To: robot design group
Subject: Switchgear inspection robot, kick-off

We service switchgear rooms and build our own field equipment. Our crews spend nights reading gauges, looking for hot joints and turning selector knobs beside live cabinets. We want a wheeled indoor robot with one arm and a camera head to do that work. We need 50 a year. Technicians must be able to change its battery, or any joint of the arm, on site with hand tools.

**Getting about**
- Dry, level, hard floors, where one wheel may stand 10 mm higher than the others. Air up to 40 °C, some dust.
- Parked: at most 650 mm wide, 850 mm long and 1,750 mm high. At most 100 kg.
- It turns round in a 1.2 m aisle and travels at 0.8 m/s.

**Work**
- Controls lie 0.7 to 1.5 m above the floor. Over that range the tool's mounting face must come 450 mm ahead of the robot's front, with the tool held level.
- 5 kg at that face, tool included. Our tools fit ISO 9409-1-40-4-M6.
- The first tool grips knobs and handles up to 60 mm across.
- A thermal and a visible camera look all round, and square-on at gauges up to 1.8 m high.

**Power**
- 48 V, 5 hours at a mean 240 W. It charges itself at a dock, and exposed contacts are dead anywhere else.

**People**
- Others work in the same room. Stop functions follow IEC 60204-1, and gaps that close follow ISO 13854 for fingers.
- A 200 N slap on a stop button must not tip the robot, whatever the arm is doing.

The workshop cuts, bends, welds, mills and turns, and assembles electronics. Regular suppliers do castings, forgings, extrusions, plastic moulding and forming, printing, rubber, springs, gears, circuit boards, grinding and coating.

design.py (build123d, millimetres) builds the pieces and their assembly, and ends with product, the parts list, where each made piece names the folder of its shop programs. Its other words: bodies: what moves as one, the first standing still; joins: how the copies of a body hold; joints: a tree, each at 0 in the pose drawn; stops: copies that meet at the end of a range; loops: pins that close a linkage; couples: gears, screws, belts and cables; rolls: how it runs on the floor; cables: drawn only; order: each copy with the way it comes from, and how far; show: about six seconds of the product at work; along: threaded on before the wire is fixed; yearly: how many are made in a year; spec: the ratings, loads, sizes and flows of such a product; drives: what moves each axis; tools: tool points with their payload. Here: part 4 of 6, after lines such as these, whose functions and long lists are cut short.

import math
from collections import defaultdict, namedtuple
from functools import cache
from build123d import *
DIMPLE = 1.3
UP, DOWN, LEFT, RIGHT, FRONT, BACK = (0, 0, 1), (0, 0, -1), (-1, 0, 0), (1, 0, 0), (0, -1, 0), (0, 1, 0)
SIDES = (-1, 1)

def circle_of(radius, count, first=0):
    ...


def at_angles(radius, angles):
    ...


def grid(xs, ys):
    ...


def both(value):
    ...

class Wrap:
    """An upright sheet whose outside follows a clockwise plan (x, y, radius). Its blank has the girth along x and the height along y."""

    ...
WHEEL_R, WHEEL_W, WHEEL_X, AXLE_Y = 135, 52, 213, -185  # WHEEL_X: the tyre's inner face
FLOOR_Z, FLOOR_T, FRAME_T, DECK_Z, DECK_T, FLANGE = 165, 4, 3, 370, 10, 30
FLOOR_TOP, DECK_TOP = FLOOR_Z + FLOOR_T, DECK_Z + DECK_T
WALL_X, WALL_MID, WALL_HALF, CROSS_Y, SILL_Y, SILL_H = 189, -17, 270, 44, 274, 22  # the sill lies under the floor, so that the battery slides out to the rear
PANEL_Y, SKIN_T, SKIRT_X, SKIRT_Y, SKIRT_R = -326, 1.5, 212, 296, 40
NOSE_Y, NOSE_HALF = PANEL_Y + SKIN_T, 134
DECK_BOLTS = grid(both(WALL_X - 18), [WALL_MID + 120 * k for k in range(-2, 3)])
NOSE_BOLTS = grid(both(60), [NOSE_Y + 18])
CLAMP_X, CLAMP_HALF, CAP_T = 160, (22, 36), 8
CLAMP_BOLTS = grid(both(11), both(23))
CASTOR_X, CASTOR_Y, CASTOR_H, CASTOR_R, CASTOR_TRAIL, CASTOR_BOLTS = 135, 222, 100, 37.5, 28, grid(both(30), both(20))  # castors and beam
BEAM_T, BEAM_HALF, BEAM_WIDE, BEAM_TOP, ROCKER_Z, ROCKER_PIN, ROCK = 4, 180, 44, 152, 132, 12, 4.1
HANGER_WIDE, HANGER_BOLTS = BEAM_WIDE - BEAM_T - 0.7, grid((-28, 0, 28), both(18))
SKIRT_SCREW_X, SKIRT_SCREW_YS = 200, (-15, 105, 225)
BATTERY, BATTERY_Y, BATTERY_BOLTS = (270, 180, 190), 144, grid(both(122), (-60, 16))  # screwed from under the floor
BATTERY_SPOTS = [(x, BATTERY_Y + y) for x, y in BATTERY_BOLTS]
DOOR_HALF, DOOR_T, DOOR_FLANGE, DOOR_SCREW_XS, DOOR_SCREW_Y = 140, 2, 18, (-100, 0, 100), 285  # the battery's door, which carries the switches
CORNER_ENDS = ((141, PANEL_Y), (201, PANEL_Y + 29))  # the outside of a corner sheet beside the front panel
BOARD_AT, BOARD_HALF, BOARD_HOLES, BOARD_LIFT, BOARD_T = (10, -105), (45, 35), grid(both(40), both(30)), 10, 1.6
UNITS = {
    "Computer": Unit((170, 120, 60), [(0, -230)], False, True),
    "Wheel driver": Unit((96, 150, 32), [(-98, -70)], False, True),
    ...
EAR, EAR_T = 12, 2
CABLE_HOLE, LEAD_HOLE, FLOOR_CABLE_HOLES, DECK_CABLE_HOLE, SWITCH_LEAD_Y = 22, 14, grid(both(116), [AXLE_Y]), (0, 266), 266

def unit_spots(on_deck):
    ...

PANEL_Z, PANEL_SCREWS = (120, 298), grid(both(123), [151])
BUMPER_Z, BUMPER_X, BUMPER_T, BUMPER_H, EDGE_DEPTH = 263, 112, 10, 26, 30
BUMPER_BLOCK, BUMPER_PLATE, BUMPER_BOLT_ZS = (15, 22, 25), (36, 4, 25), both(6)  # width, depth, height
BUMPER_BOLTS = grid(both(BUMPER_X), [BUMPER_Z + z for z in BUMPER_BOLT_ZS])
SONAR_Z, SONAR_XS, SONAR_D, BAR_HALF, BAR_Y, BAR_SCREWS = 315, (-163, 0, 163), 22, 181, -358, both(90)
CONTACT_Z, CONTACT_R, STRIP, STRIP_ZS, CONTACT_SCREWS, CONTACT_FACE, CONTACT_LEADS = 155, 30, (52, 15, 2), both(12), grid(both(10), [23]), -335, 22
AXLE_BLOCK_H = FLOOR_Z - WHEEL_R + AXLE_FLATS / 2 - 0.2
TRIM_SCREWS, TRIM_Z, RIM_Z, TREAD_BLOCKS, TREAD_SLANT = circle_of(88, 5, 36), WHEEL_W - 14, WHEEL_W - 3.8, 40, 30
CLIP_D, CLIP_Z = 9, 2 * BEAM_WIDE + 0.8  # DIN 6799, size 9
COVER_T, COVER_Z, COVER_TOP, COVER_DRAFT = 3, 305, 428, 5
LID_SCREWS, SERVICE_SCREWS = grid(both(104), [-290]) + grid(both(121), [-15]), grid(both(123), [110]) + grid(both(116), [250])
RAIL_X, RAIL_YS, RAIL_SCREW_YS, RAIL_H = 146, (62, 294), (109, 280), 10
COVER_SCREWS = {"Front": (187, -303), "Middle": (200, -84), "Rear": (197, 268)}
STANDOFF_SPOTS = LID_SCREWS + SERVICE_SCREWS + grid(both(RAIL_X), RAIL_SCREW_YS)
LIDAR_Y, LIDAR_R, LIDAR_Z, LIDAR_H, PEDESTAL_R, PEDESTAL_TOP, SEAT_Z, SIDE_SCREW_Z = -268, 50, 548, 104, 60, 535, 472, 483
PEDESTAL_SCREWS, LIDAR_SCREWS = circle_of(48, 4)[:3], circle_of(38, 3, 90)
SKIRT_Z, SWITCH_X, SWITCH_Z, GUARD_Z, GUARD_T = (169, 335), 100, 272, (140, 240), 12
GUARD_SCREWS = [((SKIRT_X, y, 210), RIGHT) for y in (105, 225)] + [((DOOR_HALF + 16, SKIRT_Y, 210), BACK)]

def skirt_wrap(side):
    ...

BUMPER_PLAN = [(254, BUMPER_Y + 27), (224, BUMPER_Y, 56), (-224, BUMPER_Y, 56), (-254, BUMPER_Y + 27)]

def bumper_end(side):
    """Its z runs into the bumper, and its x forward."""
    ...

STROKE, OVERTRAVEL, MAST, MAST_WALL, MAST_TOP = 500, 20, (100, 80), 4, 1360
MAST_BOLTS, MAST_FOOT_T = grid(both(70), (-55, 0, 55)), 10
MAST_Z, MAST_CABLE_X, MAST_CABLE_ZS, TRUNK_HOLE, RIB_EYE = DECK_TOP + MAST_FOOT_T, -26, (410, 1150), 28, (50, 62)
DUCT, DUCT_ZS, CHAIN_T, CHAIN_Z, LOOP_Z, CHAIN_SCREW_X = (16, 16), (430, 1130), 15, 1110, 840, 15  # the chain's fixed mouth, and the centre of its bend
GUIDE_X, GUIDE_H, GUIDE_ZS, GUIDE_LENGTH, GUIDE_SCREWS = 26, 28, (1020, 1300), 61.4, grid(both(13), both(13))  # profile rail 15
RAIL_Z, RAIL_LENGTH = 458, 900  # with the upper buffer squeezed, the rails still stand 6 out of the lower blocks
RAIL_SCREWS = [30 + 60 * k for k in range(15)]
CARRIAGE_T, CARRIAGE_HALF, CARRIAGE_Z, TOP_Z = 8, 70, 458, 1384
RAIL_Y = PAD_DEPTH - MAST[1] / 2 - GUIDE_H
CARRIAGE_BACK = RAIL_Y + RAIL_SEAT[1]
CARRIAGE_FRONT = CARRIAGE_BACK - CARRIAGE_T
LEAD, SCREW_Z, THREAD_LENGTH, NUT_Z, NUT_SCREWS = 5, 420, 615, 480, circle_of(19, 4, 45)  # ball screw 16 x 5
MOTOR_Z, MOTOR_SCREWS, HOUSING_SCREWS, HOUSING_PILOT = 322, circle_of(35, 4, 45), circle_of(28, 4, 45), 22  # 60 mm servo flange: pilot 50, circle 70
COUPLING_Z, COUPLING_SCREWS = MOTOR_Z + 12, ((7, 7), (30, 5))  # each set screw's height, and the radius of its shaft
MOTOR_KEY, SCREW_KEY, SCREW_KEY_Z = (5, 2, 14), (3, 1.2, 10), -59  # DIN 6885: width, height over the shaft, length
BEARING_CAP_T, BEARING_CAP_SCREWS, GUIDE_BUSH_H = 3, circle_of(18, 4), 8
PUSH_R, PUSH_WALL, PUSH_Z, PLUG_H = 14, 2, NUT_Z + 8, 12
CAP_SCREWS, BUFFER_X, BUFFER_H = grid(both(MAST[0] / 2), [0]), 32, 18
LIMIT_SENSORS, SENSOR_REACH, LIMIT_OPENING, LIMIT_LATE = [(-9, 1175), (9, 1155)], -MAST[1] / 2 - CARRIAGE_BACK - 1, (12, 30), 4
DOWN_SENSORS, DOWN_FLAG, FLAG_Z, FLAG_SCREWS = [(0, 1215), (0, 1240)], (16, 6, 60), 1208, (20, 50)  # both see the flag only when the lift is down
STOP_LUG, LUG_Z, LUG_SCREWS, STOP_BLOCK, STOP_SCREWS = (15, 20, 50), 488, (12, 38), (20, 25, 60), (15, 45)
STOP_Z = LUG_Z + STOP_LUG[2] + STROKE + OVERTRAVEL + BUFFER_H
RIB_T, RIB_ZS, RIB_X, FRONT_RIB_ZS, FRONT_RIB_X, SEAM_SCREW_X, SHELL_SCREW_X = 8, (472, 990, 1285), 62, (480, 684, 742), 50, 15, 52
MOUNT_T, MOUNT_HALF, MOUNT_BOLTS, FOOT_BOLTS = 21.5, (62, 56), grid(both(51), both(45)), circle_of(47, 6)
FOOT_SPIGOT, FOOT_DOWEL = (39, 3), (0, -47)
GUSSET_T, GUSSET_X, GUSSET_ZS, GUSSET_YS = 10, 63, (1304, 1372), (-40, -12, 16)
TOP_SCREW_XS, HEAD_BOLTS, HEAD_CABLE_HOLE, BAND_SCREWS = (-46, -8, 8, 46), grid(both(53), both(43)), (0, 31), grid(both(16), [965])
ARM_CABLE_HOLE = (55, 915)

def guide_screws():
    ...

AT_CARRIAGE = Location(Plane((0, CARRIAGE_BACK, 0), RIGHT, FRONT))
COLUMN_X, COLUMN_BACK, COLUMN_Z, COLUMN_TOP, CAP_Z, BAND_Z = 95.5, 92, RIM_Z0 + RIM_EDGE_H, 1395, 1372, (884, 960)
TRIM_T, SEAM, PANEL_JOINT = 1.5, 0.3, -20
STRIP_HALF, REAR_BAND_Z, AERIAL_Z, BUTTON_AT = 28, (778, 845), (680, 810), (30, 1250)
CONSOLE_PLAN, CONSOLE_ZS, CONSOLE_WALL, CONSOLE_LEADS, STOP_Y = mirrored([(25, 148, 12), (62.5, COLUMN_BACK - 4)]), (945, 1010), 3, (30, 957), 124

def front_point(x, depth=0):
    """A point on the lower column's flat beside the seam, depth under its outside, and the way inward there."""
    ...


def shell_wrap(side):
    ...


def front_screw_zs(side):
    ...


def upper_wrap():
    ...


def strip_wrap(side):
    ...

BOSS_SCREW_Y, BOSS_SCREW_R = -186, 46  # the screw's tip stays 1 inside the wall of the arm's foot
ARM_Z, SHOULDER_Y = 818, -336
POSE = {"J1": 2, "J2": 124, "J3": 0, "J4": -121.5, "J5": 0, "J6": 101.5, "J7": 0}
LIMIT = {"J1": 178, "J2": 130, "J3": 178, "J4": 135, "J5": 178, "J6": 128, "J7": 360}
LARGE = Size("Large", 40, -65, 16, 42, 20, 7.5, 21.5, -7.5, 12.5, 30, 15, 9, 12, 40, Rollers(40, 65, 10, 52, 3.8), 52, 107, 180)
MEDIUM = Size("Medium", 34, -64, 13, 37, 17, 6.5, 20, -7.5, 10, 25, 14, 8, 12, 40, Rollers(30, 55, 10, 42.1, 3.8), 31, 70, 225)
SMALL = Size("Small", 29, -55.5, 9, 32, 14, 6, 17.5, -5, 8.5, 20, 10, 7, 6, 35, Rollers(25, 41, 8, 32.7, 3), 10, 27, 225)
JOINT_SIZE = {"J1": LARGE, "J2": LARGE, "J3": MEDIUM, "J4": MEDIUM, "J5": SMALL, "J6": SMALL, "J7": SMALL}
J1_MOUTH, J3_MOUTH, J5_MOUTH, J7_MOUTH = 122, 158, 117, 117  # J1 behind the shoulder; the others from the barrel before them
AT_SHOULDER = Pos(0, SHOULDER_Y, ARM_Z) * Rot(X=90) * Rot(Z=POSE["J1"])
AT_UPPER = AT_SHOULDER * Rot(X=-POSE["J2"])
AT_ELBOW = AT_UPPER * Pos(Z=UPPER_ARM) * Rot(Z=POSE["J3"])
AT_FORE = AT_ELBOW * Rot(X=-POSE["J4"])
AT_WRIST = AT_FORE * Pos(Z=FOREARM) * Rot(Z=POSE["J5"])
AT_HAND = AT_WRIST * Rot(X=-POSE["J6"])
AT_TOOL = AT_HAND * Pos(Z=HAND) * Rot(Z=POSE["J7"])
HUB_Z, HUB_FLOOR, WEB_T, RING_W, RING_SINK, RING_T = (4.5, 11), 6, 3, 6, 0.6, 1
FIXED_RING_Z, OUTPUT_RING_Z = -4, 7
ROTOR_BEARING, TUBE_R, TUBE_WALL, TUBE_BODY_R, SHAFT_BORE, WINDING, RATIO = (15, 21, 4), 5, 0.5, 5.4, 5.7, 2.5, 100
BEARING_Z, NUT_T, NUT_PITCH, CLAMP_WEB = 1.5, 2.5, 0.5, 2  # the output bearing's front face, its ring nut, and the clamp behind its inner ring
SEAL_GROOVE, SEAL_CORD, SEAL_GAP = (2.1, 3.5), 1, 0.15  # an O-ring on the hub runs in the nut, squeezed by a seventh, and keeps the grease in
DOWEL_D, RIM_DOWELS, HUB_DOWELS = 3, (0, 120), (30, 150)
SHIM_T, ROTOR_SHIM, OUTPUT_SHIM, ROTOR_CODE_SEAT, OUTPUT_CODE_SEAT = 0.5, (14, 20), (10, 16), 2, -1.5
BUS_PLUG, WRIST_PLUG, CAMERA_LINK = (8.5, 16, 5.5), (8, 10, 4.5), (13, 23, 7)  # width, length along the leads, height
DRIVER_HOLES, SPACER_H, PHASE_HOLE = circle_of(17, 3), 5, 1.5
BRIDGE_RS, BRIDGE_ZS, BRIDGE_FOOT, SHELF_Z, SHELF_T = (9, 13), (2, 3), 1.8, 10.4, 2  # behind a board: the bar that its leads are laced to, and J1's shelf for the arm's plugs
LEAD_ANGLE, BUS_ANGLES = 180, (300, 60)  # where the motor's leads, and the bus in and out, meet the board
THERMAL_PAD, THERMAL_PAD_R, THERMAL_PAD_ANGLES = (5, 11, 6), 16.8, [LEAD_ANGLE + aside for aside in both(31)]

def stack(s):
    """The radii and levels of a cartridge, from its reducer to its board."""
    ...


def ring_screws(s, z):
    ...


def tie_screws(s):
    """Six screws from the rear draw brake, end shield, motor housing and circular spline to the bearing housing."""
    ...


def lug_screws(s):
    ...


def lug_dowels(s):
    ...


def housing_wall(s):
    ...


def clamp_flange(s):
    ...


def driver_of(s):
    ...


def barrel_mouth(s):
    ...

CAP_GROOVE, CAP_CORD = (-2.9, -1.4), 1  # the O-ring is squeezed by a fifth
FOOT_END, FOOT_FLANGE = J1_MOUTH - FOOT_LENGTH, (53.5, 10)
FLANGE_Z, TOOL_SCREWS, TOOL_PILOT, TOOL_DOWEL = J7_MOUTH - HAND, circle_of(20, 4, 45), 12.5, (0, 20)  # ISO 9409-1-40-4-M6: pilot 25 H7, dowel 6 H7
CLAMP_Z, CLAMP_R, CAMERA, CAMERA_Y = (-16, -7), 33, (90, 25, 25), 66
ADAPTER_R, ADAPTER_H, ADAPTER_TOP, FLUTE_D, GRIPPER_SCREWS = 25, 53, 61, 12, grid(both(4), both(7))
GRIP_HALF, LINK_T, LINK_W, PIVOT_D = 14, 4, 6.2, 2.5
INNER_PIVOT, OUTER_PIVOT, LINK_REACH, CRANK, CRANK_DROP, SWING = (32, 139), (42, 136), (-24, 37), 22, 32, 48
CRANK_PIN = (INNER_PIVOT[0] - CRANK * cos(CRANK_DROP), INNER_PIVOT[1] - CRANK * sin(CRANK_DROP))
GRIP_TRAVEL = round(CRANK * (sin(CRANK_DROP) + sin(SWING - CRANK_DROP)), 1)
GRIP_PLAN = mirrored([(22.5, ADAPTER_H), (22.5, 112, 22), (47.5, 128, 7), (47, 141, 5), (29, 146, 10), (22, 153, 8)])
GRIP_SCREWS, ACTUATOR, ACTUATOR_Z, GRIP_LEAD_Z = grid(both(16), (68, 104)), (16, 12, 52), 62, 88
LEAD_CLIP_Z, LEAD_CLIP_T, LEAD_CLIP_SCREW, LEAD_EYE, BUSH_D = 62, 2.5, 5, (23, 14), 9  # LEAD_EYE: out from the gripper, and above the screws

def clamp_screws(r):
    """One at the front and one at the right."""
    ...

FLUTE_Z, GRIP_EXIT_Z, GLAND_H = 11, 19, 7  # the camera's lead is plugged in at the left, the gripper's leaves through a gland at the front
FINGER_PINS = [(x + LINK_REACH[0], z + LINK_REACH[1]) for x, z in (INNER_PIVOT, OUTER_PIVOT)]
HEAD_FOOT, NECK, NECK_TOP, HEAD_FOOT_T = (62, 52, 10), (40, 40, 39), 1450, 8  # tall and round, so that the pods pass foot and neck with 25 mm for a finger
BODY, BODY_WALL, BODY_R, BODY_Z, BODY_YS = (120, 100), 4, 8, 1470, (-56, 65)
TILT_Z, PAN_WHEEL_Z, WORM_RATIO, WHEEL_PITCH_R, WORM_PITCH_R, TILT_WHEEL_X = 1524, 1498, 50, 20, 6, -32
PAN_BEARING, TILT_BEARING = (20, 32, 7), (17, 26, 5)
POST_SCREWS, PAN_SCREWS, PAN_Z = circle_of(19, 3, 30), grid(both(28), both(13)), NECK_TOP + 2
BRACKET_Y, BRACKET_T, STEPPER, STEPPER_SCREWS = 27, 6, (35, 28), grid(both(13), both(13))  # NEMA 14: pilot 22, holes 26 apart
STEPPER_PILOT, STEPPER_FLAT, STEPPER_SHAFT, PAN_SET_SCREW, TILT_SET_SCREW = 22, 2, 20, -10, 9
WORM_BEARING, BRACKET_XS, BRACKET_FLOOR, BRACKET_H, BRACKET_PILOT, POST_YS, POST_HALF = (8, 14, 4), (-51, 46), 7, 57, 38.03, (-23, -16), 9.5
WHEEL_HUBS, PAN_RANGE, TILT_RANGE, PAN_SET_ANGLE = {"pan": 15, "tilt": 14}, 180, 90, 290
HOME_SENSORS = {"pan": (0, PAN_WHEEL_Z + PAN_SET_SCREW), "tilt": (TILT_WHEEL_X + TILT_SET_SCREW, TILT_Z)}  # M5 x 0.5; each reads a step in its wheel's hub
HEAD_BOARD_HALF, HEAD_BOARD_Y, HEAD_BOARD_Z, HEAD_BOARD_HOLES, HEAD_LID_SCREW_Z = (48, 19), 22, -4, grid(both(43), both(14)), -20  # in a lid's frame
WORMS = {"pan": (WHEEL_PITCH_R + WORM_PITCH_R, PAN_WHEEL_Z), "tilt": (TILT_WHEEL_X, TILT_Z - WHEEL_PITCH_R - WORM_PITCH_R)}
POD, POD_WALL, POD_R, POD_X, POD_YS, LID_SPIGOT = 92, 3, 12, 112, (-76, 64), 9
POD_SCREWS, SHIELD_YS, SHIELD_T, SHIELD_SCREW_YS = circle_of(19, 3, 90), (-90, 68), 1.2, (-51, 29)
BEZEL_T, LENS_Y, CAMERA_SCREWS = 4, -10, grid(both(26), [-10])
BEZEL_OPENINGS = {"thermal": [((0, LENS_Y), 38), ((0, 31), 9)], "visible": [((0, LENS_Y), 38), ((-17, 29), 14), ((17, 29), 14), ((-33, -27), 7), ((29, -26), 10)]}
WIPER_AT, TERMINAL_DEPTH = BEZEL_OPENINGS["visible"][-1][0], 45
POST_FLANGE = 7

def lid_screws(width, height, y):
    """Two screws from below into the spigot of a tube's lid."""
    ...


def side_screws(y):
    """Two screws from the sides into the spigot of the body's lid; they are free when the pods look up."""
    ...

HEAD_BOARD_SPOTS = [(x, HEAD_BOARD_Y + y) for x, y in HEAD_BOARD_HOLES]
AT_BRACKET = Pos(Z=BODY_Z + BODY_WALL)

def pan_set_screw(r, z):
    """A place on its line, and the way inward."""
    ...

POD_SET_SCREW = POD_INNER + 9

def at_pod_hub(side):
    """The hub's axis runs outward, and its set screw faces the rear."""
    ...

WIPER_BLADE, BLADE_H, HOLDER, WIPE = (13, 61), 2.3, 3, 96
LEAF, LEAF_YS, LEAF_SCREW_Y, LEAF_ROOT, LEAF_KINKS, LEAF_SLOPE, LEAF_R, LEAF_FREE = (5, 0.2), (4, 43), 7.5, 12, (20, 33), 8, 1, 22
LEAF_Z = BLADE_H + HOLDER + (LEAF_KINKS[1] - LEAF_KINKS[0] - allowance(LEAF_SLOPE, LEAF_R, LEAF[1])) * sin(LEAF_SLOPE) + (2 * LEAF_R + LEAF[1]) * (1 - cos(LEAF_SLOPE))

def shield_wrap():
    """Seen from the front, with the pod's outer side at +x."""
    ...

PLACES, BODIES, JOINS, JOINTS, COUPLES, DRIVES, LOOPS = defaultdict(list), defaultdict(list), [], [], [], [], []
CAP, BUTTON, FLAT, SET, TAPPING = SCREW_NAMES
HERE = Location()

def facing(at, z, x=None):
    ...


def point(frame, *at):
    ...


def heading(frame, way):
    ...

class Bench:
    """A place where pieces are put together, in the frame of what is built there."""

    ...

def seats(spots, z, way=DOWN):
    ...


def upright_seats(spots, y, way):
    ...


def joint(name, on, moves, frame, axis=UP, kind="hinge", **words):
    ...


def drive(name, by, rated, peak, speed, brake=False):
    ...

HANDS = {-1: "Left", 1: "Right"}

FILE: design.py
def fit_units(bench, on_deck):
    z = DECK_TOP if on_deck else FLOOR_TOP
    for name, unit in UNITS.items():
        for x, y in unit.spots * (unit.on_deck == on_deck):
            bench.put(name, Pos(x, y, z))
    bench.screw(CAP, 4, 8 if on_deck else 6, seats(unit_spots(on_deck), z + EAR_T))


def build_frame(main):
    floor = main.put("Floor plate", Pos(Z=FLOOR_Z))
    cross = main.put("Cross plate", facing((0, CROSS_Y + FRAME_T, FLOOR_TOP), FRONT, RIGHT), weld=floor)
    main.put("Sill", facing((0, SILL_Y + FRAME_T, FLOOR_Z), FRONT, RIGHT), DOWN, weld=floor)
    for side in SIDES:
        wall = main.put("Side wall", facing((side * WALL_X, WALL_MID, FLOOR_TOP), (-side, 0, 0), (0, -side, 0)), (side, 0, 0), weld=[floor, cross])
        main.nuts("Weld nut M5", seats([(x, y) for x, y in DECK_BOLTS if x * side > 0], DECK_Z - FRAME_T), weld=wall)
    nose = main.put("Nose plate", facing((0, NOSE_Y, 0), BACK, LEFT), FRONT, weld=floor)
    (x0, y0), (x1, y1) = CORNER_ENDS
    for side in SIDES:
        sheet = facing((side * x0, y0, 0), (y1 - y0, side * (x0 - x1), 0), (side * (x1 - x0), y1 - y0, 0))
        main.put("Nose corner", sheet * Pos(Z=-SKIN_T * (side > 0)), FRONT, weld=floor)
    main.nuts("Weld nut M5", seats(NOSE_BOLTS, DECK_Z - FRAME_T), weld=nose)
    main.nuts("Weld nut M4", upright_seats(PANEL_SCREWS, NOSE_Y + FRAME_T, BACK), weld=nose)
    for x, y in FLOOR_CABLE_HOLES:
        main.put("Grommet", Pos(x, y, FLOOR_Z), UP, 20, snap=floor)
    for z in (SONAR_Z, BUMPER_Z):
        main.put("Nose grommet", facing((0, NOSE_Y, z), BACK), FRONT, 20, snap=nose)


def build_running_gear(main):
    for side in SIDES:
        name, clamp = f"{HANDS[side].lower()} wheel", Pos(side * CLAMP_X, AXLE_Y, FLOOR_Z - AXLE_BLOCK_H)
        wheel = Bench(name, name, facing((side * WHEEL_X, AXLE_Y, WHEEL_R), (side, 0, 0), (0, side, 0)))
        motor = wheel.unit([("Hub motor stator", "base"), ("Hub motor rotor", name), ("Hub motor cover", name), ("Tyre", name)])
        trim = wheel.put("Wheel trim")
        wheel.screw(BUTTON, 4, 10, seats(TRIM_SCREWS, TRIM_Z + 3))
        wheel.put("Rim ring", glue=trim)
        main.put("Axle block", clamp, DOWN)
        main.fit(wheel, DOWN, 350)
        main.put("Axle cap", clamp * Pos(Z=-0.2 - CAP_T), DOWN)
        main.screw(CAP, 8, 50, seats([(side * CLAMP_X + x, AXLE_Y + y) for x, y in CLAMP_BOLTS], FLOOR_TOP), aside=(-40 * side, 0, 0))
        joint(name, "base", name, wheel.frame, (0, 0, side))
        drive(name, motor[:2], 8, 24, 425, True)
    rocker = Bench("rocker", "rocker", Pos(0, CASTOR_Y, CASTOR_H))
    rocker.put("Castor beam")
    joint("rocker", "base", "rocker", Pos(0, CASTOR_Y, ROCKER_Z), BACK, range=both(ROCK), holds_by="load")  # the floor sets it, and it stays level on a flat one
    for side in SIDES:
        fork, roller, place = f"{HANDS[side].lower()} swivel", f"{HANDS[side].lower()} castor", Pos(X=side * CASTOR_X)
        axle = place * Pos(0, CASTOR_TRAIL, CASTOR_R - CASTOR_H)
        rocker.step([rocker.lay("Castor plate", place), rocker.lay("Castor fork", place, fork), rocker.lay("Castor wheel", axle, roller)], DOWN, 50)
        spots = [(side * CASTOR_X + x, y) for x, y in CASTOR_BOLTS]
        rocker.screw(CAP, 6, 16, seats(spots, -3, UP))
        rocker.nuts("Nylon nut M6", seats(spots, BEAM_T, UP))
        joint(fork, "rocker", fork, rocker.frame * place)
        joint(roller, fork, roller, rocker.frame * axle, RIGHT)
    main.put("Beam hanger", facing((0, CASTOR_Y, FLOOR_Z), DOWN, RIGHT), DOWN)
    main.screw(CAP, 4, 8, seats([(x, CASTOR_Y + y) for x, y in HANGER_BOLTS], FLOOR_Z - BEAM_T, UP))
    main.fit(rocker, DOWN)
    pivot = facing((0, CASTOR_Y + BEAM_WIDE + 0.1, ROCKER_Z), FRONT, RIGHT)
    shaft = main.put("Rocker pin", pivot, BACK)
    main.put("Pin clip", pivot * Pos(Z=CLIP_Z + 0.02), DOWN, 40, snap=shaft)


def build_nose(main):
    contacts = Bench("contacts", "base", facing((0, NOSE_Y, CONTACT_Z), FRONT, RIGHT))
    carrier = contacts.put("Contact block")
    for y in STRIP_ZS:
        contacts.put("Charging strip", Pos(0, y, NOSE_Y - CONTACT_FACE - 1), glue=carrier)
    main.fit(contacts, FRONT)
    main.screw(TAPPING, 2.9, 9.5, upright_seats([(x, CONTACT_Z + z) for x, z in CONTACT_SCREWS], NOSE_Y + FRAME_T, FRONT), travel=40)
    main.put("Front panel", facing((0, NOSE_Y, 0), FRONT, RIGHT), FRONT)
    main.screw(BUTTON, 4, 8, upright_seats(PANEL_SCREWS, PANEL_Y, BACK))
    for side in SIDES:
        main.put("Bumper block", facing((side * BUMPER_X, PANEL_Y, BUMPER_Z), FRONT, RIGHT), FRONT)
        main.put("Bumper plate", facing((side * BUMPER_X, PANEL_Y - BUMPER_BLOCK[1], BUMPER_Z), FRONT, RIGHT), FRONT)
    rail = main.put("Bumper rail", Wrap(BUMPER_PLAN, BUMPER_T, 1).place, FRONT)
    main.screw(CAP, 5, 40, upright_seats(BUMPER_BOLTS, NOSE_Y + FRAME_T, FRONT))
    edge = main.put("Safety edge", HERE, FRONT, glue=rail)
    for end in map(bumper_end, SIDES):
        main.put("Bumper cap", Location(end), tuple(-end.z_dir), 15, glue=edge)
    bar = main.put("Sensor bar", HERE, FRONT)
    main.screw(TAPPING, 3.5, 13, upright_seats(grid(BAR_SCREWS, [SONAR_Z]), NOSE_Y + FRAME_T, FRONT))
    for x in SONAR_XS:
        main.put("Ultrasonic sensor", facing((x, BAR_Y, SONAR_Z), FRONT), FRONT, glue=bar)


def build_electrics(main):
    fit_units(main, False)
    spots = [(BOARD_AT[0] + x, BOARD_AT[1] + y) for x, y in BOARD_HOLES]
    main.step([main.lay("Board standoff", Pos(x, y, FLOOR_TOP)) for x, y in spots], UP, 250)
    main.put("Control board", Pos(*BOARD_AT, FLOOR_TOP + BOARD_LIFT))
    main.screw(CAP, 3, 6, seats(spots, FLOOR_TOP + BOARD_LIFT + BOARD_T))


def build_deck(main):
    deck = Bench("deck", "base")
    deck.put("Deck grommet", Pos(*DECK_CABLE_HOLE, DECK_Z), UP, 20, snap=deck.put("Deck plate", Pos(Z=DECK_Z)))
    deck.put("Lift housing", Pos(Z=MOTOR_Z), DOWN)
    deck.screw(CAP, 5, 20, seats(HOUSING_SCREWS, DECK_TOP))
    for z in (16, 8):
        deck.unit([("Thrust bearing outer ring", None), ("Thrust bearing inner ring", "lift screw")], Pos(Z=SCREW_Z - z), UP, 100)
    deck.put("Bearing cap", Pos(Z=SCREW_Z))
    deck.screw(CAP, 3, 8, seats(BEARING_CAP_SCREWS, SCREW_Z + BEARING_CAP_T))
    spindle = Bench("spindle", "lift screw")
    screw, nut = spindle.step([spindle.lay("Ball screw", Pos(Z=SCREW_Z)), spindle.lay("Ball nut", Pos(Z=NUT_Z), "column")], UP, 150)
    flange = spindle.put("Nut flange", Pos(Z=NUT_Z), UP, 600, "column")
    spindle.screw(CAP, 5, 16, seats(NUT_SCREWS, NUT_Z - 10, UP), "column")
    spindle.put("Screw guide", Pos(Z=SCREW_Z + THREAD_LENGTH))
    spindle.put("Pin clip", Pos(Z=SCREW_Z + THREAD_LENGTH + GUIDE_BUSH_H + 0.22), FRONT, 40, snap=screw)
    deck.fit(spindle, UP, 150)
    deck.put("Lock nut", Pos(Z=SCREW_Z - 16), DOWN, body="lift screw")
    deck.put("Key", Pos(0, 5 + SCREW_KEY[1], SCREW_Z + SCREW_KEY_Z), [(0, 4, 0), (0, 0, -70)], body="lift screw", press=screw)
    deck.put("Coupling", Pos(Z=COUPLING_Z), DOWN, body="lift screw")
    motor = deck.unit([("Lift motor", None), ("Lift motor rotor", "lift screw")], Pos(Z=MOTOR_Z), DOWN)
    deck.screw(SET, 5, 8, [((0, -r - 8, COUPLING_Z + z), BACK) for z, r in COUPLING_SCREWS], "lift screw", 45)
    deck.screw(CAP, 5, 16, seats(MOTOR_SCREWS, MOTOR_Z - 7, UP))
    main.fit(deck)
    main.screw(CAP, 5, 20, seats(DECK_BOLTS + NOSE_BOLTS, DECK_TOP))
    fit_units(main, True)
    main.step([main.lay("Lid standoff", Pos(x, y, DECK_TOP)) for x, y in STANDOFF_SPOTS], UP, 100)
    mast = Bench("mast", "base")
    tube = mast.put("Mast", weld=mast.put("Mast foot", Pos(Z=DECK_TOP)))
    for piece, side, z in (("Grommet", -1, MAST_CABLE_ZS[0]), *(("Trunk grommet", 1, z) for z in MAST_CABLE_ZS)):
        mast.put(piece, facing((side * MAST_CABLE_X, side * (MAST[1] / 2 - MAST_WALL), z), (0, side, 0)), (0, side, 0), 20, snap=tube)
    mast.put("Cable duct", Pos(MAST_CABLE_X, MAST[1] / 2 - MAST_WALL - DUCT[1] / 2, DUCT_ZS[0]), [(0, -3, 0), (0, 0, 950)], glue=tube)
    main.fit(mast, UP, 700)
    main.screw(CAP, 8, 20, seats(MAST_BOLTS, MAST_Z))
    joint("lift", "base", "column", Pos(0, RAIL_Y, GUIDE_ZS[0]), UP, "slide", range=[0, STROKE + OVERTRAVEL])
    joint("lift screw", "base", "lift screw", Pos(Z=SCREW_Z))
    COUPLES.append({"follows": "lift screw", "drive": "lift", "ratio": -360 / LEAD, "between": [screw, nut], "unit": True})
    drive("lift", motor, 700, 2100, 100, True)
    return flange


def fit_switch(bench, kind, place, way, panel=SKIN_T):
    bench.put(kind, place, way, 80)
    bench.put("Switch nut", place * Pos(Z=-panel), tuple(-Vector(way)), 45)


def build_base_covers(main):
    for side in SIDES:
        half = Bench(f"{HANDS[side].lower()} skirt", "base")
        half.put(f"{HANDS[side]} skirt", skirt_wrap(side).place)
        half.put(f"{HANDS[side]} rear guard", HERE, (side, 1, 0))
        half.screw(TAPPING, 3.5, 9.5, [((side * (x - SKIN_T * u), y - SKIN_T * v, z), (side * u, v, 0)) for (x, y, z), (u, v, _) in GUARD_SCREWS])
        main.fit(half, (side, 0, 0), 300)
        main.screw(BUTTON, 4, 6, seats(grid([side * SKIRT_SCREW_X], SKIRT_SCREW_YS), FLOOR_Z - SKIN_T, UP))
    cover = Bench("cover", "base")
    shell = cover.put("Base cover")
    for where, (x, y) in COVER_SCREWS.items():
        for side in SIDES:
            cover.put(f"{where} cover boss", Pos(side * x, y, DECK_TOP), DOWN, glue=shell)
    main.fit(cover, UP, 1100)
    main.screw(CAP, 4, 12, seats([(side * x, y) for side in SIDES for x, y in COVER_SCREWS.values()], DECK_TOP + 4))
    for side in SIDES:
        main.put("Deck rail", Pos(side * RAIL_X, 0, COVER_TOP))
    main.screw(BUTTON, 3, 16, seats(grid(both(RAIL_X), RAIL_SCREW_YS), COVER_TOP + 5))
    lid, lidar = Bench("lid", "base"), Bench("lidar", "base", Pos(0, LIDAR_Y, LIDAR_Z))
    lid.put("Lid grommet", Pos(0, LIDAR_Y + 10, COVER_TOP - COVER_T), UP, 20, snap=lid.put("Deck lid", Pos(Z=COVER_TOP - COVER_T)))
    lid.put("Pedestal", Pos(0, LIDAR_Y, COVER_TOP))
    lid.screw(TAPPING, 3.5, 13, seats([(x, LIDAR_Y + y) for x, y in PEDESTAL_SCREWS], COVER_TOP - COVER_T, UP))
    lidar.put("Lidar seat", Pos(Z=SEAT_Z - LIDAR_Z))
    lidar.unit([("Lidar base", None), ("Lidar window", None), ("Lidar top", None)])
    lidar.screw(CAP, 3, 10, seats(LIDAR_SCREWS, -5, UP))
    lid.fit(lidar)
    lid.screw(BUTTON, 4, 12, [((side * (PEDESTAL_R + 5), LIDAR_Y, SIDE_SCREW_Z), (-side, 0, 0)) for side in SIDES])
    main.fit(lid, UP, 1000)
    main.screw(FLAT, 3, 10, seats(LID_SCREWS, COVER_TOP - 0.1))


def close_base(main):
    """What is opened for service goes in last: the battery, its door, and the lid over the fuses."""
    main.put("Battery", Pos(0, BATTERY_Y, FLOOR_TOP), BACK, 300)
    main.screw(CAP, 5, 12, seats(BATTERY_SPOTS, FLOOR_Z, UP))
    door = Bench("door", "base")
    door.put("Rear door", facing((0, SKIRT_Y, 0), FRONT, RIGHT))
    for side, kind in zip(SIDES, ("Key switch", "Stop button")):
        fit_switch(door, kind, facing((side * SWITCH_X, SKIRT_Y, SWITCH_Z), BACK), BACK, DOOR_T)
    main.fit(door, BACK, 100)
    main.screw(BUTTON, 4, 10, upright_seats(grid(DOOR_SCREW_XS, [DECK_Z + DECK_T / 2]), SKIRT_Y, FRONT))
    main.screw(BUTTON, 4, 6, seats(grid(DOOR_SCREW_XS, [DOOR_SCREW_Y]), FLOOR_Z - DOOR_T, UP))
    main.put("Service lid", Pos(Z=COVER_TOP - COVER_T), [(0, 0, 30), (0, 250, 0)])
    main.screw(FLAT, 3, 10, seats(SERVICE_SCREWS, COVER_TOP - 0.1))

def build_lift(main, flange):
    """The blocks come on their rails, and line up on them before they are screwed to the mast's pads."""
    for piece, spots in (("Limit sensor", LIMIT_SENSORS), ("Down sensor", DOWN_SENSORS)):
        main.step([main.lay(piece, facing((x, -MAST[1] / 2, z), FRONT)) for x, z in spots], FRONT, 60)
        main.nuts("Sensor nut", upright_seats(spots, -MAST[1] / 2, FRONT))
    stop = main.put("Stop block", Pos(0, -MAST[1] / 2, STOP_Z) * Rot(Z=180), FRONT, 40)
    main.screw(CAP, 6, 16, upright_seats([(0, STOP_Z + z) for z in STOP_SCREWS], MAST_WALL - MAST[1] / 2, FRONT))
    main.put("Buffer", Pos(0, -(MAST[1] + STOP_BLOCK[1]) / 2, STOP_Z) * Rot(X=180), DOWN, 30, glue=stop)
    main.put("Fixed chain end", Pos(MAST_CABLE_X, RIB_EYE[1], CHAIN_Z), BACK, 40)
    main.screw(CAP, 3, 8, upright_seats([(MAST_CABLE_X + x, CHAIN_Z + 10) for x in both(CHAIN_SCREW_X)], MAST[1] / 2 + 4, FRONT))
    carriage = Bench("carriage", "column")
    plate = carriage.put("Carriage plate", AT_CARRIAGE)
    carriage.put("Carriage grommet", AT_CARRIAGE * Pos(*ARM_CABLE_HOLE), FRONT, 20, snap=plate)
    carriage.step([carriage.lay("Guide rail", Pos(x, RAIL_Y, RAIL_Z)) for x in both(GUIDE_X)], BACK, 100)
    carriage.screw(CAP, 4, 16, upright_seats(grid(both(GUIDE_X), [RAIL_Z + z for z in RAIL_SCREWS]), RAIL_Y + 9.7, FRONT))
    carriage.step([carriage.lay("Guide block", Pos(x, RAIL_Y, z), "base") for x, z in grid(both(GUIDE_X), GUIDE_ZS)], UP, 450)
    for piece, low, m, length, zs in (("Stop lug", LUG_Z, 6, 20, LUG_SCREWS), ("Down flag", FLAG_Z, 4, 12, FLAG_SCREWS)):
        carriage.put(piece, Pos(0, CARRIAGE_BACK, low), BACK, 60)
        carriage.screw(CAP, m, length, upright_seats([(0, low + z) for z in zs], CARRIAGE_FRONT, BACK))
    mount = carriage.put("Arm mount", facing((0, CARRIAGE_FRONT, ARM_Z), FRONT, RIGHT), FRONT)
    carriage.put("Foot dowel", facing((FOOT_DOWEL[0], CARRIAGE_FRONT - MOUNT_T + 10, ARM_Z + FOOT_DOWEL[1]), FRONT), FRONT, 30, press=mount)
    carriage.screw(CAP, 6, 20, upright_seats([(x, ARM_Z + z) for x, z in MOUNT_BOLTS], CARRIAGE_BACK, FRONT))
    carriage.step([carriage.lay("Front rib", Pos(Z=z - RIB_T / 2)) for z in FRONT_RIB_ZS], FRONT, 100)
    carriage.screw(CAP, 4, 16, upright_seats(grid(both(FRONT_RIB_X), FRONT_RIB_ZS), CARRIAGE_BACK, FRONT))
    main.fit(carriage, [(0, -30, 0), (0, 0, 950)])
    main.screw(CAP, 4, 8, upright_seats(guide_screws(), MAST_WALL - MAST[1] / 2, FRONT))
    tube = main.put("Push tube", Pos(Z=PUSH_Z), UP, 900, "column", glue=flange)
    main.put("Tube plug", Pos(Z=TOP_Z - PLUG_H), body="column", glue=tube)
    cap = main.put("Mast cap", Pos(Z=MAST_TOP))
    main.screw(TAPPING, 3.5, 13, [((x, y, MAST_TOP - 8), (-math.copysign(1, x), 0, 0)) for x, y in CAP_SCREWS])
    for x in both(BUFFER_X):
        main.put("Buffer", Pos(x, 0, TOP_Z - BUFFER_H), glue=cap)
    ribs = [main.lay("Rear rib", Pos(Z=z - RIB_T / 2), "column") for z in RIB_ZS]
    main.step(ribs, BACK, 150)
    main.put("Rib grommet", Pos(*RIB_EYE, RIB_ZS[2] - RIB_T / 2), UP, 20, "column", snap=ribs[2])
    main.screw(CAP, 4, 16, upright_seats(grid(both(RIB_X), RIB_ZS), CARRIAGE_FRONT, BACK), "column")
    main.put("Moving chain end", Pos(*RIB_EYE, RIB_ZS[1] - RIB_T / 2 - 20), [(0, 0, -12), (0, 60, 0)], body="column")
    main.screw(CAP, 3, 10, seats([(RIB_EYE[0] + x, RIB_EYE[1]) for x in both(CHAIN_SCREW_X)], RIB_ZS[1] - RIB_T / 2 - 4, UP), "column")
    main.step([main.lay("Gusset", facing((x - GUSSET_T / 2, 0, 0), RIGHT, BACK), "column") for x in both(GUSSET_X)], UP, 100)
    main.screw(BUTTON, 5, 20, upright_seats(grid(both(GUSSET_X), GUSSET_ZS), CARRIAGE_FRONT, BACK), "column")
    main.put("Top plate", Pos(Z=TOP_Z), body="column")
    for m, length, spots in ((4, 16, grid(TOP_SCREW_XS, [CARRIAGE_BACK - CARRIAGE_T / 2])), (5, 20, grid(both(GUSSET_X), GUSSET_YS)), (8, 20, [(0, 0)])):
        main.screw(FLAT, m, length, seats(spots, TOP_Z + RIB_T - 0.1), "column")


def build_column_covers(main):
    shells = {}
    for side in SIDES:
        half = Bench(f"{HANDS[side].lower()} shell", "column")
        shells[side] = half.put(f"{HANDS[side]} column shell", shell_wrap(side).place)
        half.put(f"{HANDS[side]} rim edge", HERE, DOWN, 30, glue=shells[side])
        fit_switch(half, "Raise button" if side > 0 else "Reset button", facing((side * BUTTON_AT[0], COLUMN_BACK, BUTTON_AT[1]), BACK), BACK)
        main.fit(half, [(side * 34, 0, 0), (0, 0, 10), (side * 200, 0, 0)])
        main.screw(BUTTON, 3, 8, upright_seats(grid([side * SEAM_SCREW_X], RIB_ZS) + grid([side * SHELL_SCREW_X], RIB_ZS[::2]), COLUMN_BACK, FRONT), "column")
        at, inward = front_point(side * SEAM_SCREW_X)
        main.screw(BUTTON, 3, 8, [((at.X, at.Y, z), tuple(inward)) for z in front_screw_zs(side)], "column")
    console, top = Bench("console", "column"), Pos(0, STOP_Y, CONSOLE_ZS[1])
    console.put("Button console")
    console.put("Stop button", top, UP, 80)
    console.put("Switch nut", top * Pos(Z=-CONSOLE_WALL), [(0, 0, -37), (0, -60, 0)])
    main.fit(console, BACK, 60)
    main.screw(BUTTON, 3, 12, upright_seats(grid(both(SHELL_SCREW_X), RIB_ZS[1:2]), COLUMN_BACK + 4, FRONT), "column", 20)
    main.put("Column band", HERE, FRONT, 300, "column")
    main.screw(BUTTON, 3, 10, upright_seats(BAND_SCREWS, CARRIAGE_FRONT - 4, BACK), "column")
    main.put("Upper panel", upper_wrap().place, UP, 500, "column")
    main.put("Column cap", body="column")
    for side in SIDES:
        out = (side, 0, 0)
        main.put(f"{HANDS[side]} upper strip", facing((side * COLUMN_X, 0, 0), out, (0, side, 0)), out, body="column", glue=shells[side])
        strip = main.put(f"{HANDS[side]} lower strip", strip_wrap(side).place, out, body="column", glue=shells[side])
        main.put("Aerial", Pos(side * (COLUMN_X + TRIM_T), 8) * Rot(Z=90 - 90 * side), out, body="column", glue=strip)
    main.put("Arm boss", HERE, FRONT, 100, "column")
    main.screw(BUTTON, 3, 8, seats([(0, BOSS_SCREW_Y)], ARM_Z - BOSS_SCREW_R, UP), "column", 80)


def cartridge(name, on, moves, frame, sense):
    """Builds a joint's cartridge aside; sense is -1 where the joint counts against the cartridge's axis."""
    s, k, rotor, turned = JOINT_SIZE[name], stack(JOINT_SIZE[name]), f"{name} rotor", Rot(Z=sense * POSE[name])
    bench, sized = Bench(name, on, frame), lambda piece: f"{s.name} {piece}"
    housing = bench.put(sized("motor housing"))
    front = bench.bearing("Rotor bearing", Pos(Z=k.wall), DOWN, housing, rotor)
    shaft = bench.put(sized("rotor shaft"), HERE, DOWN, 100, rotor, press=front)
    motor = bench.unit([(sized("stator"), None), (sized("rotor"), rotor)], HERE, DOWN, 100)
    rear = bench.unit([("Rotor bearing outer ring", None), ("Rotor bearing inner ring", rotor)], Pos(Z=k.shield + WINDING - ROTOR_BEARING[2]), DOWN, 100)
    bench.put(sized("end shield"), HERE, DOWN, 100, glue=rear[0])
    disc = bench.unit([(sized("brake"), None), (sized("brake disc"), rotor)], HERE, DOWN, 100)[1]
    gear = bench.step([bench.lay(sized("circular spline")), bench.lay(sized("flexspline"), turned, moves), bench.lay(sized("wave generator"), HERE, rotor)], UP, 100)
    for x, y in at_angles(k.bolts, RIM_DOWELS):
        bench.put("Spline dowel", Pos(x, y, k.spline + s.spline - 6), UP, 20, press=gear[0])
    bench.put(sized("bearing housing"), HERE, UP, 100)
    bench.screw(CAP, 2.5, s.tie, seats(tie_screws(s), k.brake - 1.5, UP))
    bench.put(sized("bearing clamp"), turned, UP, 100, moves)
    bench.put(sized("clamp shim"), Pos(Z=clamp_flange(s)), UP, 100, moves)
    rollers = Pos(Z=BEARING_Z - s.rollers.width)
    bench.step([bench.lay(sized("output bearing outer ring"), rollers), bench.lay(sized("output bearing inner ring"), turned * rollers, moves)], UP, 100)
    bench.put(sized("bearing nut"), HERE, UP, 100)
    output = Bench(f"{name} hub", moves, frame * turned)
    hub = HUBS[name] = output.put(sized("output hub"))
    output.put(sized("output seal"), Pos(Z=sum(SEAL_GROOVE) / 2), "opened")  # stretched over the collar
    bench.fit(output, UP, 100)
    for piece, (x, y) in zip(("Hub dowel", "Hub diamond pin"), at_angles(s.hub_bolts, HUB_DOWELS)):
        bench.put(piece, turned * Pos(x, y, s.boss - 5), UP, 20, moves, press=hub)
    bench.screw(CAP, k.hub_m, 16 if s is SMALL else 20, seats(circle_of(s.hub_bolts, 6, sense * POSE[name]), HUB_FLOOR), moves)
    tube = bench.put(sized("cable tube"), HERE, DOWN, 100, moves, press=hub)
    for kind, seat, body, carrier in (("Rotor", ROTOR_CODE_SEAT, rotor, shaft), ("Output", OUTPUT_CODE_SEAT, moves, tube)):
        bench.put(f"{kind} shim", Pos(Z=k.tail + seat), DOWN, 100, body)
        bench.put(f"{kind} code ring", Pos(Z=k.tail), DOWN, 100, body, glue=carrier)
    electronics, back = Bench(f"{name} board", on, frame * Pos(Z=k.board)), k.board - BOARD_T
    board = electronics.put(driver_of(s).piece, Rot(Y=180))
    electronics.put("Encoder head", solder=board)
    electronics.put("Tube bush", Pos(Z=-BOARD_T), DOWN, 20, glue=board)
    for x, y in DRIVER_HOLES:
        electronics.put("Board spacer", Pos(x, y), UP, 20, glue=board)
    for angle in THERMAL_PAD_ANGLES * (s is SMALL):
        electronics.put("Thermal pad", Rot(Z=angle) * Pos(X=THERMAL_PAD_R), UP, 20, glue=board)
    bench.fit(electronics, DOWN, 100)
    across = Pos(Z=back) * Rot(Z=BUS_ANGLES[1])
    bridge = bench.put("Lead bridge", across, DOWN, 20)
    bench.put("Wrist lead tie" if s is SMALL else "Lead tie", across, "tied", tie=bridge)
    if name == "J1":
        shelf = bench.put("Plug shelf", Pos(Z=back), DOWN, 20)
        bench.screw(CAP, 2, 20, seats(DRIVER_HOLES, back - SHELF_Z, UP))
        for piece, x in SHELF_PLACES.items():
            bench.put(piece, facing((x, 0, back - SHELF_Z), DOWN, RIGHT), DOWN, 20, glue=shelf)
    else:
        bench.screw(CAP, 2, 12, seats(DRIVER_HOLES[:2], back - BRIDGE_FOOT, UP))
        bench.screw(CAP, 2, 10, seats(DRIVER_HOLES[2:], back, UP))
    JOINS.extend([[motor[0], housing, "glue"], [motor[1], shaft, "glue"], [rear[1], shaft, "press"], [disc, shaft, "press"], [gear[2], shaft, "press"]])
    joint(name, on, moves, frame, (0, 0, sense), range=[-LIMIT[name] - POSE[name], LIMIT[name] - POSE[name]])
    joint(rotor, on, rotor, frame, (0, 0, sense))
    COUPLES.append({"follows": rotor, "drive": name, "ratio": -RATIO, "between": [gear[2], gear[1]], "unit": True})
    drive(name, motor, s.torque, s.peak, s.speed, True)
    return bench


def fit_ring(bench, s, frame, z, body):
    """The countersunk screws round a joint, and the rubber ring that hides them."""
    local = Bench("", body, frame)
    local.steps = bench.steps
    local.screw(FLAT, 2.5, 5 if z == FIXED_RING_Z and housing_wall(s) < 4 else 6, ring_screws(s, z))
    local.put(f"{s.name} joint ring", Pos(Z=z), "opened")  # stretched and rolled along the link into its groove


BARRELS, HUBS, SHELF_PLACES = ("J2", "J4", "J6"), {}, {"Bus plug": 8.5, "Camera link": -4}
AT_FOOT = Pos(0, SHOULDER_Y, ARM_Z) * Rot(X=90) * Pos(Z=-J1_MOUTH)
CARTRIDGES = {
    "J1": AT_FOOT,
    "J2": AT_SHOULDER * barrel_mouth(LARGE),
    "J3": AT_UPPER * Pos(Z=J3_MOUTH),
    "J4": AT_ELBOW * barrel_mouth(MEDIUM),
    "J5": AT_FORE * Pos(Z=J5_MOUTH),
    "J6": AT_WRIST * barrel_mouth(SMALL),
    "J7": AT_HAND * Pos(Z=J7_MOUTH),
}


def fit_cartridge(bench, name, on, moves):
    frame = CARTRIDGES[name]
    bench.fit(cartridge(name, on, moves, frame, -1 if name in BARRELS else 1), heading(frame, UP), 90)
    fit_ring(bench, JOINT_SIZE[name], frame, FIXED_RING_Z, on)


def plug_of(name):
    """The size of the plug on a joint's output, the radius of its middle, and the level of its seat: a roll joint's lies on the hub, a barrel's on the lug's web under the cap."""
    s = JOINT_SIZE[name]
    size = WRIST_PLUG if s is SMALL else BUS_PLUG
    return size, stack(s).bore - 5 - size[0] / 2, HUB_Z[1] + WEB_T * (name in BARRELS)


def hand_of(name):
    """The way that a joint's slack is wound, so that it lies loosest at the end of the range where a barrel stands folded."""
    return -1 if name in BARRELS and POSE[name] < 0 else 1


def plug_frame(name):
    """The joint's output, turned so that its plug lies on x."""
    return CARTRIDGES[name] * Rot(Z=90 - 90 * hand_of(name) - POSE[name] if name in BARRELS else 90 + POSE[name])


def fit_plug(bench, name, body, seat):
    piece = "Wrist plug" if JOINT_SIZE[name] is SMALL else "Fused plug" if name == "J4" else "Bus plug"
    local, (_, r, z) = Bench("", body, plug_frame(name)), plug_of(name)
    local.steps = bench.steps
    local.put(piece, Pos(r, 0, z), UP, 20, glue=seat)


def fit_on_roll_joint(bench, name, body, piece, place):
    frame = CARTRIDGES[name] * Rot(Z=POSE[name])
    if name != "J7":
        fit_plug(bench, name, body, HUBS[name])
    bench.put(piece, place, heading(frame, UP), 30, body)
    fit_ring(bench, JOINT_SIZE[name], frame, OUTPUT_RING_Z, body)


def fit_lug(bench, name, group, link):
    s, local = JOINT_SIZE[name], Bench("", group.body, CARTRIDGES[name] * Rot(Z=-POSE[name]))
    local.steps = bench.steps
    local.fit(group, UP, 150)
    for x, y in lug_dowels(s):
        local.put("Lug dowel", Pos(x, y, HUB_Z[1] + WEB_T - 8), UP, 20, press=HUBS[name])
    local.screw(CAP, 3, 8, seats(lug_screws(s), HUB_Z[1] + WEB_T))
    fit_plug(bench, name, group.body, link)
    cap = Bench(f"{name} cap", group.body, local.frame * Pos(Z=s.lug - s.mouth))
    cap.put(f"{s.name} lug cap")
    cap.put(f"{s.name} cap seal", Pos(Z=sum(CAP_GROOVE) / 2), "opened", press=link)  # stretched over the spigot
    local.fit(cap, UP, 30)


def build_gripper():
    bench, heart = Bench("gripper", "tool", AT_TOOL), Bench("actuator", "tool", AT_TOOL)
    halves = [bench.put("Gripper front half", facing((0, 0, 0), FRONT, RIGHT))]
    motor = heart.unit([("Finger actuator", None), ("Finger actuator rod", "crosshead")])
    heart.put("Crosshead", body="crosshead")
    joint("grip", "tool", "crosshead", AT_TOOL * Pos(Z=CRANK_PIN[1]), UP, "slide", range=[0, GRIP_TRAVEL])
    drive("grip", motor, 80, 110, 18)
    pin_at = lambda side, spot, length: facing((side * spot[0], length / 2, spot[1]), FRONT)
    for side in SIDES:
        inner, outer, finger = (f"{HANDS[side].lower()} {part}" for part in ("inner link", "outer link", "finger"))
        link_at = lambda spot: facing((side * spot[0], side * LINK_T / 2, spot[1]), (0, -side, 0), (side, 0, 0))
        crank = heart.put("Inner link", link_at(INNER_PIVOT), (side, 0, 0), 60, inner)
        heart.put("Crank pin", pin_at(side, CRANK_PIN, 12), BACK, 30, inner, press=crank)
        bench.put("Outer link", link_at(OUTER_PIVOT), BACK, 30, outer)
        for name, on, spot in ((inner, "tool", INNER_PIVOT), (outer, "tool", OUTER_PIVOT), (finger, inner, FINGER_PINS[0])):
            joint(name, on, name, AT_TOOL * Pos(side * spot[0], 0, spot[1]), BACK)
        across = heading(AT_TOOL, BACK)
        LOOPS.append({"between": ["crosshead", inner], "at": point(AT_TOOL, side * CRANK_PIN[0], 0, CRANK_PIN[1]), "axis": across, "type": "slot", "along": heading(AT_TOOL, RIGHT)})
        LOOPS.append({"between": [finger, outer], "at": point(AT_TOOL, side * FINGER_PINS[1][0], 0, FINGER_PINS[1][1]), "axis": across})
    bench.fit(heart, BACK, 40)
    halves.append(bench.put("Gripper rear half", facing((0, 0, 0), BACK, LEFT), BACK, 40))
    bench.screw(FLAT, 3, 20, upright_seats(GRIP_SCREWS, GRIP_HALF - 0.1, FRONT))
    for side in SIDES:
        body = f"{HANDS[side].lower()} finger"
        for spot in (INNER_PIVOT, OUTER_PIVOT):
            bench.put("Pivot pin", pin_at(side, spot, 2 * GRIP_HALF), BACK, 40, press=halves)
        finger = bench.put("Finger", Rot(Z=90 - 90 * side), UP, 40, body)
        bench.put("Finger pad", facing((side * 0.1, 0, 0), (side, 0, 0), (0, side, 0)), UP, 30, body, glue=finger)
        for spot in FINGER_PINS:
            bench.put("Finger pin", pin_at(side, spot, 14), BACK, 30, body, glue=finger)
    adapter = bench.put("Tool adapter", HERE, DOWN, 60)
    bench.put("Tool dowel", Pos(*TOOL_DOWEL, -6), DOWN, 20, press=adapter)
    bench.put("Cable gland", facing((0, -ADAPTER_R, GRIP_EXIT_Z), FRONT), FRONT, 20)
    bench.screw(CAP, 3, 10, seats(GRIPPER_SCREWS, ADAPTER_H - 5, UP))
    inner_end = -WRIST_PLUG[2] / 2
    link = bench.put("Camera link", facing((inner_end - CAMERA_LINK[1] / 2, CAMERA_LINK[2] / 2, GRIP_EXIT_Z), FRONT, DOWN), LEFT, 30, glue=adapter)
    bench.put("Wrist plug", facing((inner_end, 0, GRIP_EXIT_Z), RIGHT, DOWN), [(1, 0, 0), (0, 0, -30)], glue=link)
    clip = bench.put("Lead clip", facing((GRIP_PLAN[0][0], 0, LEAD_CLIP_Z), RIGHT, BACK), RIGHT, 40)
    bench.put("Cable bush", Pos(GRIP_PLAN[0][0] + LEAD_EYE[0], 0, LEAD_CLIP_Z + LEAD_EYE[1]), UP, 8, glue=clip)
    bench.screw(BUTTON, 3, 8, [((GRIP_PLAN[0][0] + LEAD_CLIP_T, y, LEAD_CLIP_Z), LEFT) for y in both(LEAD_CLIP_SCREW)])
    return bench


def build_arm():
    """From the tool inward; each lug link is built aside with what it carries."""
    hand, tool = Bench("hand", "hand"), Bench("", "tool", AT_TOOL)
    hand_link = hand.put("Hand link", AT_HAND)
    fit_cartridge(hand, "J7", "hand", "tool")
    fit_on_roll_joint(hand, "J7", "tool", "Tool flange", AT_TOOL)
    tool.steps = hand.steps
    tool.put("Camera clamp")
    for seat in clamp_screws(CLAMP_R):
        tool.screw(CAP, 4, 10, [seat])
    tool.put("Depth camera", Pos(0, CAMERA_Y, CLAMP_Z[1]))
    tool.screw(CAP, 3, 12, seats(grid(both(22.5), [CAMERA_Y]), CLAMP_Z[0], UP))
    tool.fit(build_gripper(), UP, 40)
    for x, y in TOOL_SCREWS:  # in from the side of its flute; a ball-ended driver leans 5 degrees past the gripper
        tool.screw(CAP, 6, 20, seats([(x, y)], FLUTE_Z), travel=2, aside=(2 * x, 2 * y, 0))
    fore = Bench("forearm", "forearm")
    fore_link = fore.put("Forearm link", AT_FORE)
    fit_cartridge(fore, "J5", "forearm", "wrist")
    fit_on_roll_joint(fore, "J5", "wrist", "Wrist link", AT_WRIST)
    fit_cartridge(fore, "J6", "wrist", "hand")
    fit_lug(fore, "J6", hand, hand_link)
    upper = Bench("upper arm", "upper arm")
    upper_link = upper.put("Upper arm link", AT_UPPER)
    fit_cartridge(upper, "J3", "upper arm", "elbow")
    fit_on_roll_joint(upper, "J3", "elbow", "Elbow link", AT_ELBOW)
    fit_cartridge(upper, "J4", "elbow", "forearm")
    fit_lug(upper, "J4", fore, fore_link)
    return upper, upper_link


def build_pod(side):
    kind, centre = "visible" if side > 0 else "thermal", Pos(side * POD_X, 0, TILT_Z)
    pod, hub = Bench(f"{kind} pod", "pods"), Bench("", "pods", at_pod_hub(side))
    face = Bench(f"{kind} face", "pods", centre * facing((0, POD_YS[0], 0), FRONT, RIGHT))
    pod.put(f"{HANDS[side]} pod tube", centre)
    hub.steps = pod.steps
    hub.put("Pod hub", HERE, DOWN, 40)
    hub.screw(FLAT, 3, 8, seats(POD_SCREWS, BODY[0] / 2 + 1.6, UP))
    bezel = face.put(f"{kind.title()} bezel")
    camera = face.put(f"{kind.title()} camera", Pos(0, LENS_Y, -LID_SPIGOT), DOWN, 60)
    face.screw(CAP, 3, 8, seats(CAMERA_SCREWS, -LID_SPIGOT - 2, UP))
    face.put(f"{kind.title()} lens", Pos(0, LENS_Y, -1), glue=camera)
    face.put("Pod terminal", Pos(0, LENS_Y + 19, -TERMINAL_DEPTH), BACK, 20, glue=camera)
    for (x, y), d in BEZEL_OPENINGS[kind][1:4]:
        face.put({14: "Lamp", 9: "Laser pointer", 7: "Light sensor"}[d], Pos(x, y, BEZEL_T), glue=bezel)
    if side > 0:
        place = Pos(*WIPER_AT, BEZEL_T)
        motor = face.unit([("Wiper motor", None), ("Wiper motor shaft", "wiper")], place, DOWN, 60)
        JOINS.append([motor[0], bezel, "glue"])
        face.put("Camera window", Pos(Y=LENS_Y), glue=bezel)
        arm = Bench("wiper", "wiper", face.frame * place)
        arm.put("Wiper", glue=motor[1])
        leaf = arm.put("Wiper spring", Pos(Z=LEAF_Z), UP, 20)
        arm.screw(TAPPING, 2.2, 4.5, seats([(0, LEAF_SCREW_Y)], LEAF_Z + LEAF[1]))
        arm.put("Wiper blade", HERE, DOWN, 20, glue=arm.put("Blade holder", Pos(Z=BLADE_H + HOLDER / 2), DOWN, 20, glue=leaf))
        face.fit(arm, UP, 30)
        joint("wiper", "pods", "wiper", face.frame * place, range=[0, WIPE])
        drive("wiper", motor, 0.08, 0.2, 180)
    pod.fit(face, FRONT, 130)
    pod.screw(BUTTON, 3, 8, [(point(centre, *at), way) for at, way in lid_screws(POD, POD, POD_YS[0] + LID_SPIGOT / 2)])
    pod.put("Sun shield", centre * facing((0, sum(SHIELD_YS) / 2, 0), (0, -side, 0), (side, 0, 0)) * shield_wrap().place)
    pod.screw(BUTTON, 3, 5, seats(grid([side * POD_X], SHIELD_SCREW_YS), TILT_Z + POD / 2 + SHIELD_T))
    return pod


def at_head_lid(k):
    way = (FRONT, BACK)[k]
    return Pos(Z=BODY_Z + BODY[1] / 2) * facing((0, BODY_YS[k], 0), way, (-way[1], 0, 0))


def fit_head_lid(main, k, board):
    lid, way = Bench(f"{board.lower()} lid", "head", at_head_lid(k)), (FRONT, BACK)[k]
    lid.put("Head lid")
    lid.put(board, Pos(0, HEAD_BOARD_Y, HEAD_BOARD_Z) * Rot(Y=180), DOWN, 30)
    lid.screw(TAPPING, 2.9, 9.5, seats(HEAD_BOARD_SPOTS, HEAD_BOARD_Z - BOARD_T, UP))
    main.fit(lid, way, 60)
    main.screw(TAPPING, 2.9, 9.5, [(point(Pos(Z=BODY_Z + BODY[1] / 2), *at), along) for at, along in side_screws(BODY_YS[k] - way[1] * LID_SPIGOT / 2)], "head")

def build_head(main):
    foot, body, motors = Bench("head foot", "column"), Bench("head body", "head"), Bench("head motors", "head")
    foot.put("Head foot", Pos(Z=COLUMN_TOP))
    post = foot.put("Pan post", Pos(Z=NECK_TOP))
    foot.screw(CAP, 4, 12, seats(POST_SCREWS, NECK_TOP - 7, UP))
    foot.put("Post sleeve", Pos(Z=PAN_WHEEL_Z + 4), glue=post)
    main.fit(foot)
    main.screw(BUTTON, 5, 20, seats(HEAD_BOLTS, COLUMN_TOP + HEAD_FOOT_T), "column")
    centre, worms, steppers = Pos(Z=BODY_Z + BODY[1] / 2), {}, {}
    bracket = motors.put("Motor bracket", AT_BRACKET)
    for name, (x, z) in HOME_SENSORS.items():
        motors.put("Home sensor", facing((x, WHEEL_HUBS[name] + 0.8, z), FRONT), BACK, 40)
        motors.nuts("Home sensor nut", [((x, BRACKET_Y, z), BACK)])
    for name, (x, z) in WORMS.items():
        place, turning = facing((x, BRACKET_Y, z), FRONT, RIGHT), f"{name} worm"
        races = [motors.bearing("Worm bearing", facing((x, POST_YS[1], z), FRONT), BACK, bracket, turning)]
        worms[name] = motors.put(f"{name.title()} worm", place * Pos(Z=BRACKET_Y), BACK, 60, turning)
        races.append(motors.bearing("Worm bearing", place * Pos(Z=BRACKET_T - WORM_BEARING[2]), BACK, bracket, turning))
        JOINS.extend([race, worms[name], "press"] for race in races)
        steppers[name] = motors.unit([("Stepper", None), ("Stepper rotor", turning)], place, BACK, 60)
        motors.screw(BUTTON, 3, 10, upright_seats([(x + u, z + v) for u, v in STEPPER_SCREWS if u * v > 0], BRACKET_Y - BRACKET_T, BACK))
        joint(turning, "head", turning, place)
    tube = body.put("Head body", centre)
    body.fit(motors, BACK)
    housing = body.put("Pan housing", Pos(Z=PAN_Z), DOWN)
    pan_races = [body.bearing("Pan bearing", Pos(Z=NECK_TOP + POST_FLANGE + 1 + k * PAN_BEARING[2]), DOWN, housing, "column") for k in (1, 0)]
    body.screw(CAP, 4, 25, seats(PAN_SCREWS, NECK_TOP + POST_FLANGE + 1, UP))
    tilt_races = [body.bearing("Tilt bearing", facing((side * (BODY[0] / 2 + 0.5), 0, TILT_Z), (-side, 0, 0)), (side, 0, 0), tube, "pods") for side in SIDES]
    main.fit(body)
    JOINS.extend([race, post, "press"] for race in pan_races)
    wheels = {"pan": main.put("Pan worm wheel", Pos(Z=PAN_WHEEL_Z), [(0, 0, 38), (0, -120, 0)], body="column")}
    main.screw(SET, 4, 6, [pan_set_screw(PAN_BEARING[0] / 2 + 6 - DIMPLE, PAN_WHEEL_Z + PAN_SET_SCREW)], "column")
    wheels["tilt"] = main.put("Tilt worm wheel", facing((TILT_WHEEL_X, 0, TILT_Z), RIGHT, UP), [(0, -4, 8), (0, -120, 0)], body="pods")
    shaft = main.put("Tilt shaft", facing((0, 0, TILT_Z), RIGHT, DOWN), RIGHT, body="pods", press=tilt_races)
    main.put("Cable bush", facing((0, -TILT_BEARING[0] / 2, TILT_Z), FRONT), FRONT, 60, "pods", glue=shaft)
    main.screw(SET, 4, 6, [((TILT_WHEEL_X + TILT_SET_SCREW, DIMPLE - TILT_BEARING[0] / 2 - 6, TILT_Z), BACK)], "pods")
    joint("pan", "column", "head", Pos(Z=PAN_Z), range=both(PAN_RANGE))
    joint("tilt", "head", "pods", Pos(Z=TILT_Z), RIGHT, range=both(TILT_RANGE))
    for k, board in enumerate(("Head switch", "Head board")):
        fit_head_lid(main, k, board)
    for side in SIDES:
        main.fit(build_pod(side), (side, 0, 0), 60)
        main.screw(SET, 4, 6, [((side * POD_SET_SCREW, TILT_BEARING[0] / 2 + 6 - DIMPLE, TILT_Z), FRONT)], "pods")
        pod = Pos(side * POD_X, 0, TILT_Z)
        main.put("Pod lid", pod * facing((0, POD_YS[1], 0), BACK, LEFT), BACK, 60, "pods")
        main.screw(TAPPING, 2.9, 9.5, [(point(pod, *at), way) for at, way in lid_screws(POD, POD, POD_YS[1] - LID_SPIGOT / 2)], "pods")
    for name, speed in (("pan", 60), ("tilt", 40)):
        COUPLES.append({"follows": f"{name} worm", "drive": name, "ratio": WORM_RATIO, "between": [worms[name], wheels[name]], "unit": True})
        drive(name, steppers[name], 2, 2.6, speed)


def build_robot():
    main = Bench("robot", "base")
    build_frame(main)
    build_running_gear(main)
    build_nose(main)
    build_electrics(main)
    flange = build_deck(main)
    build_base_covers(main)
    build_lift(main, flange)
    main.put("Arm foot", AT_FOOT, FRONT, body="column")
    main.screw(CAP, 6, 20, upright_seats([(x, ARM_Z + z) for x, z in FOOT_BOLTS], CARRIAGE_FRONT - MOUNT_T - FOOT_FLANGE[1], BACK), "column")
    build_column_covers(main)
    fit_cartridge(main, "J1", "column", "shoulder")
    fit_on_roll_joint(main, "J1", "shoulder", "Shoulder link", AT_SHOULDER)
    fit_cartridge(main, "J2", "shoulder", "upper arm")
    fit_lug(main, "J2", *build_arm())
    build_head(main)
    close_base(main)
    return main.steps


def placed(name, piece):
    return [place * piece for place in PLACES[name]]


ORDER = build_robot()
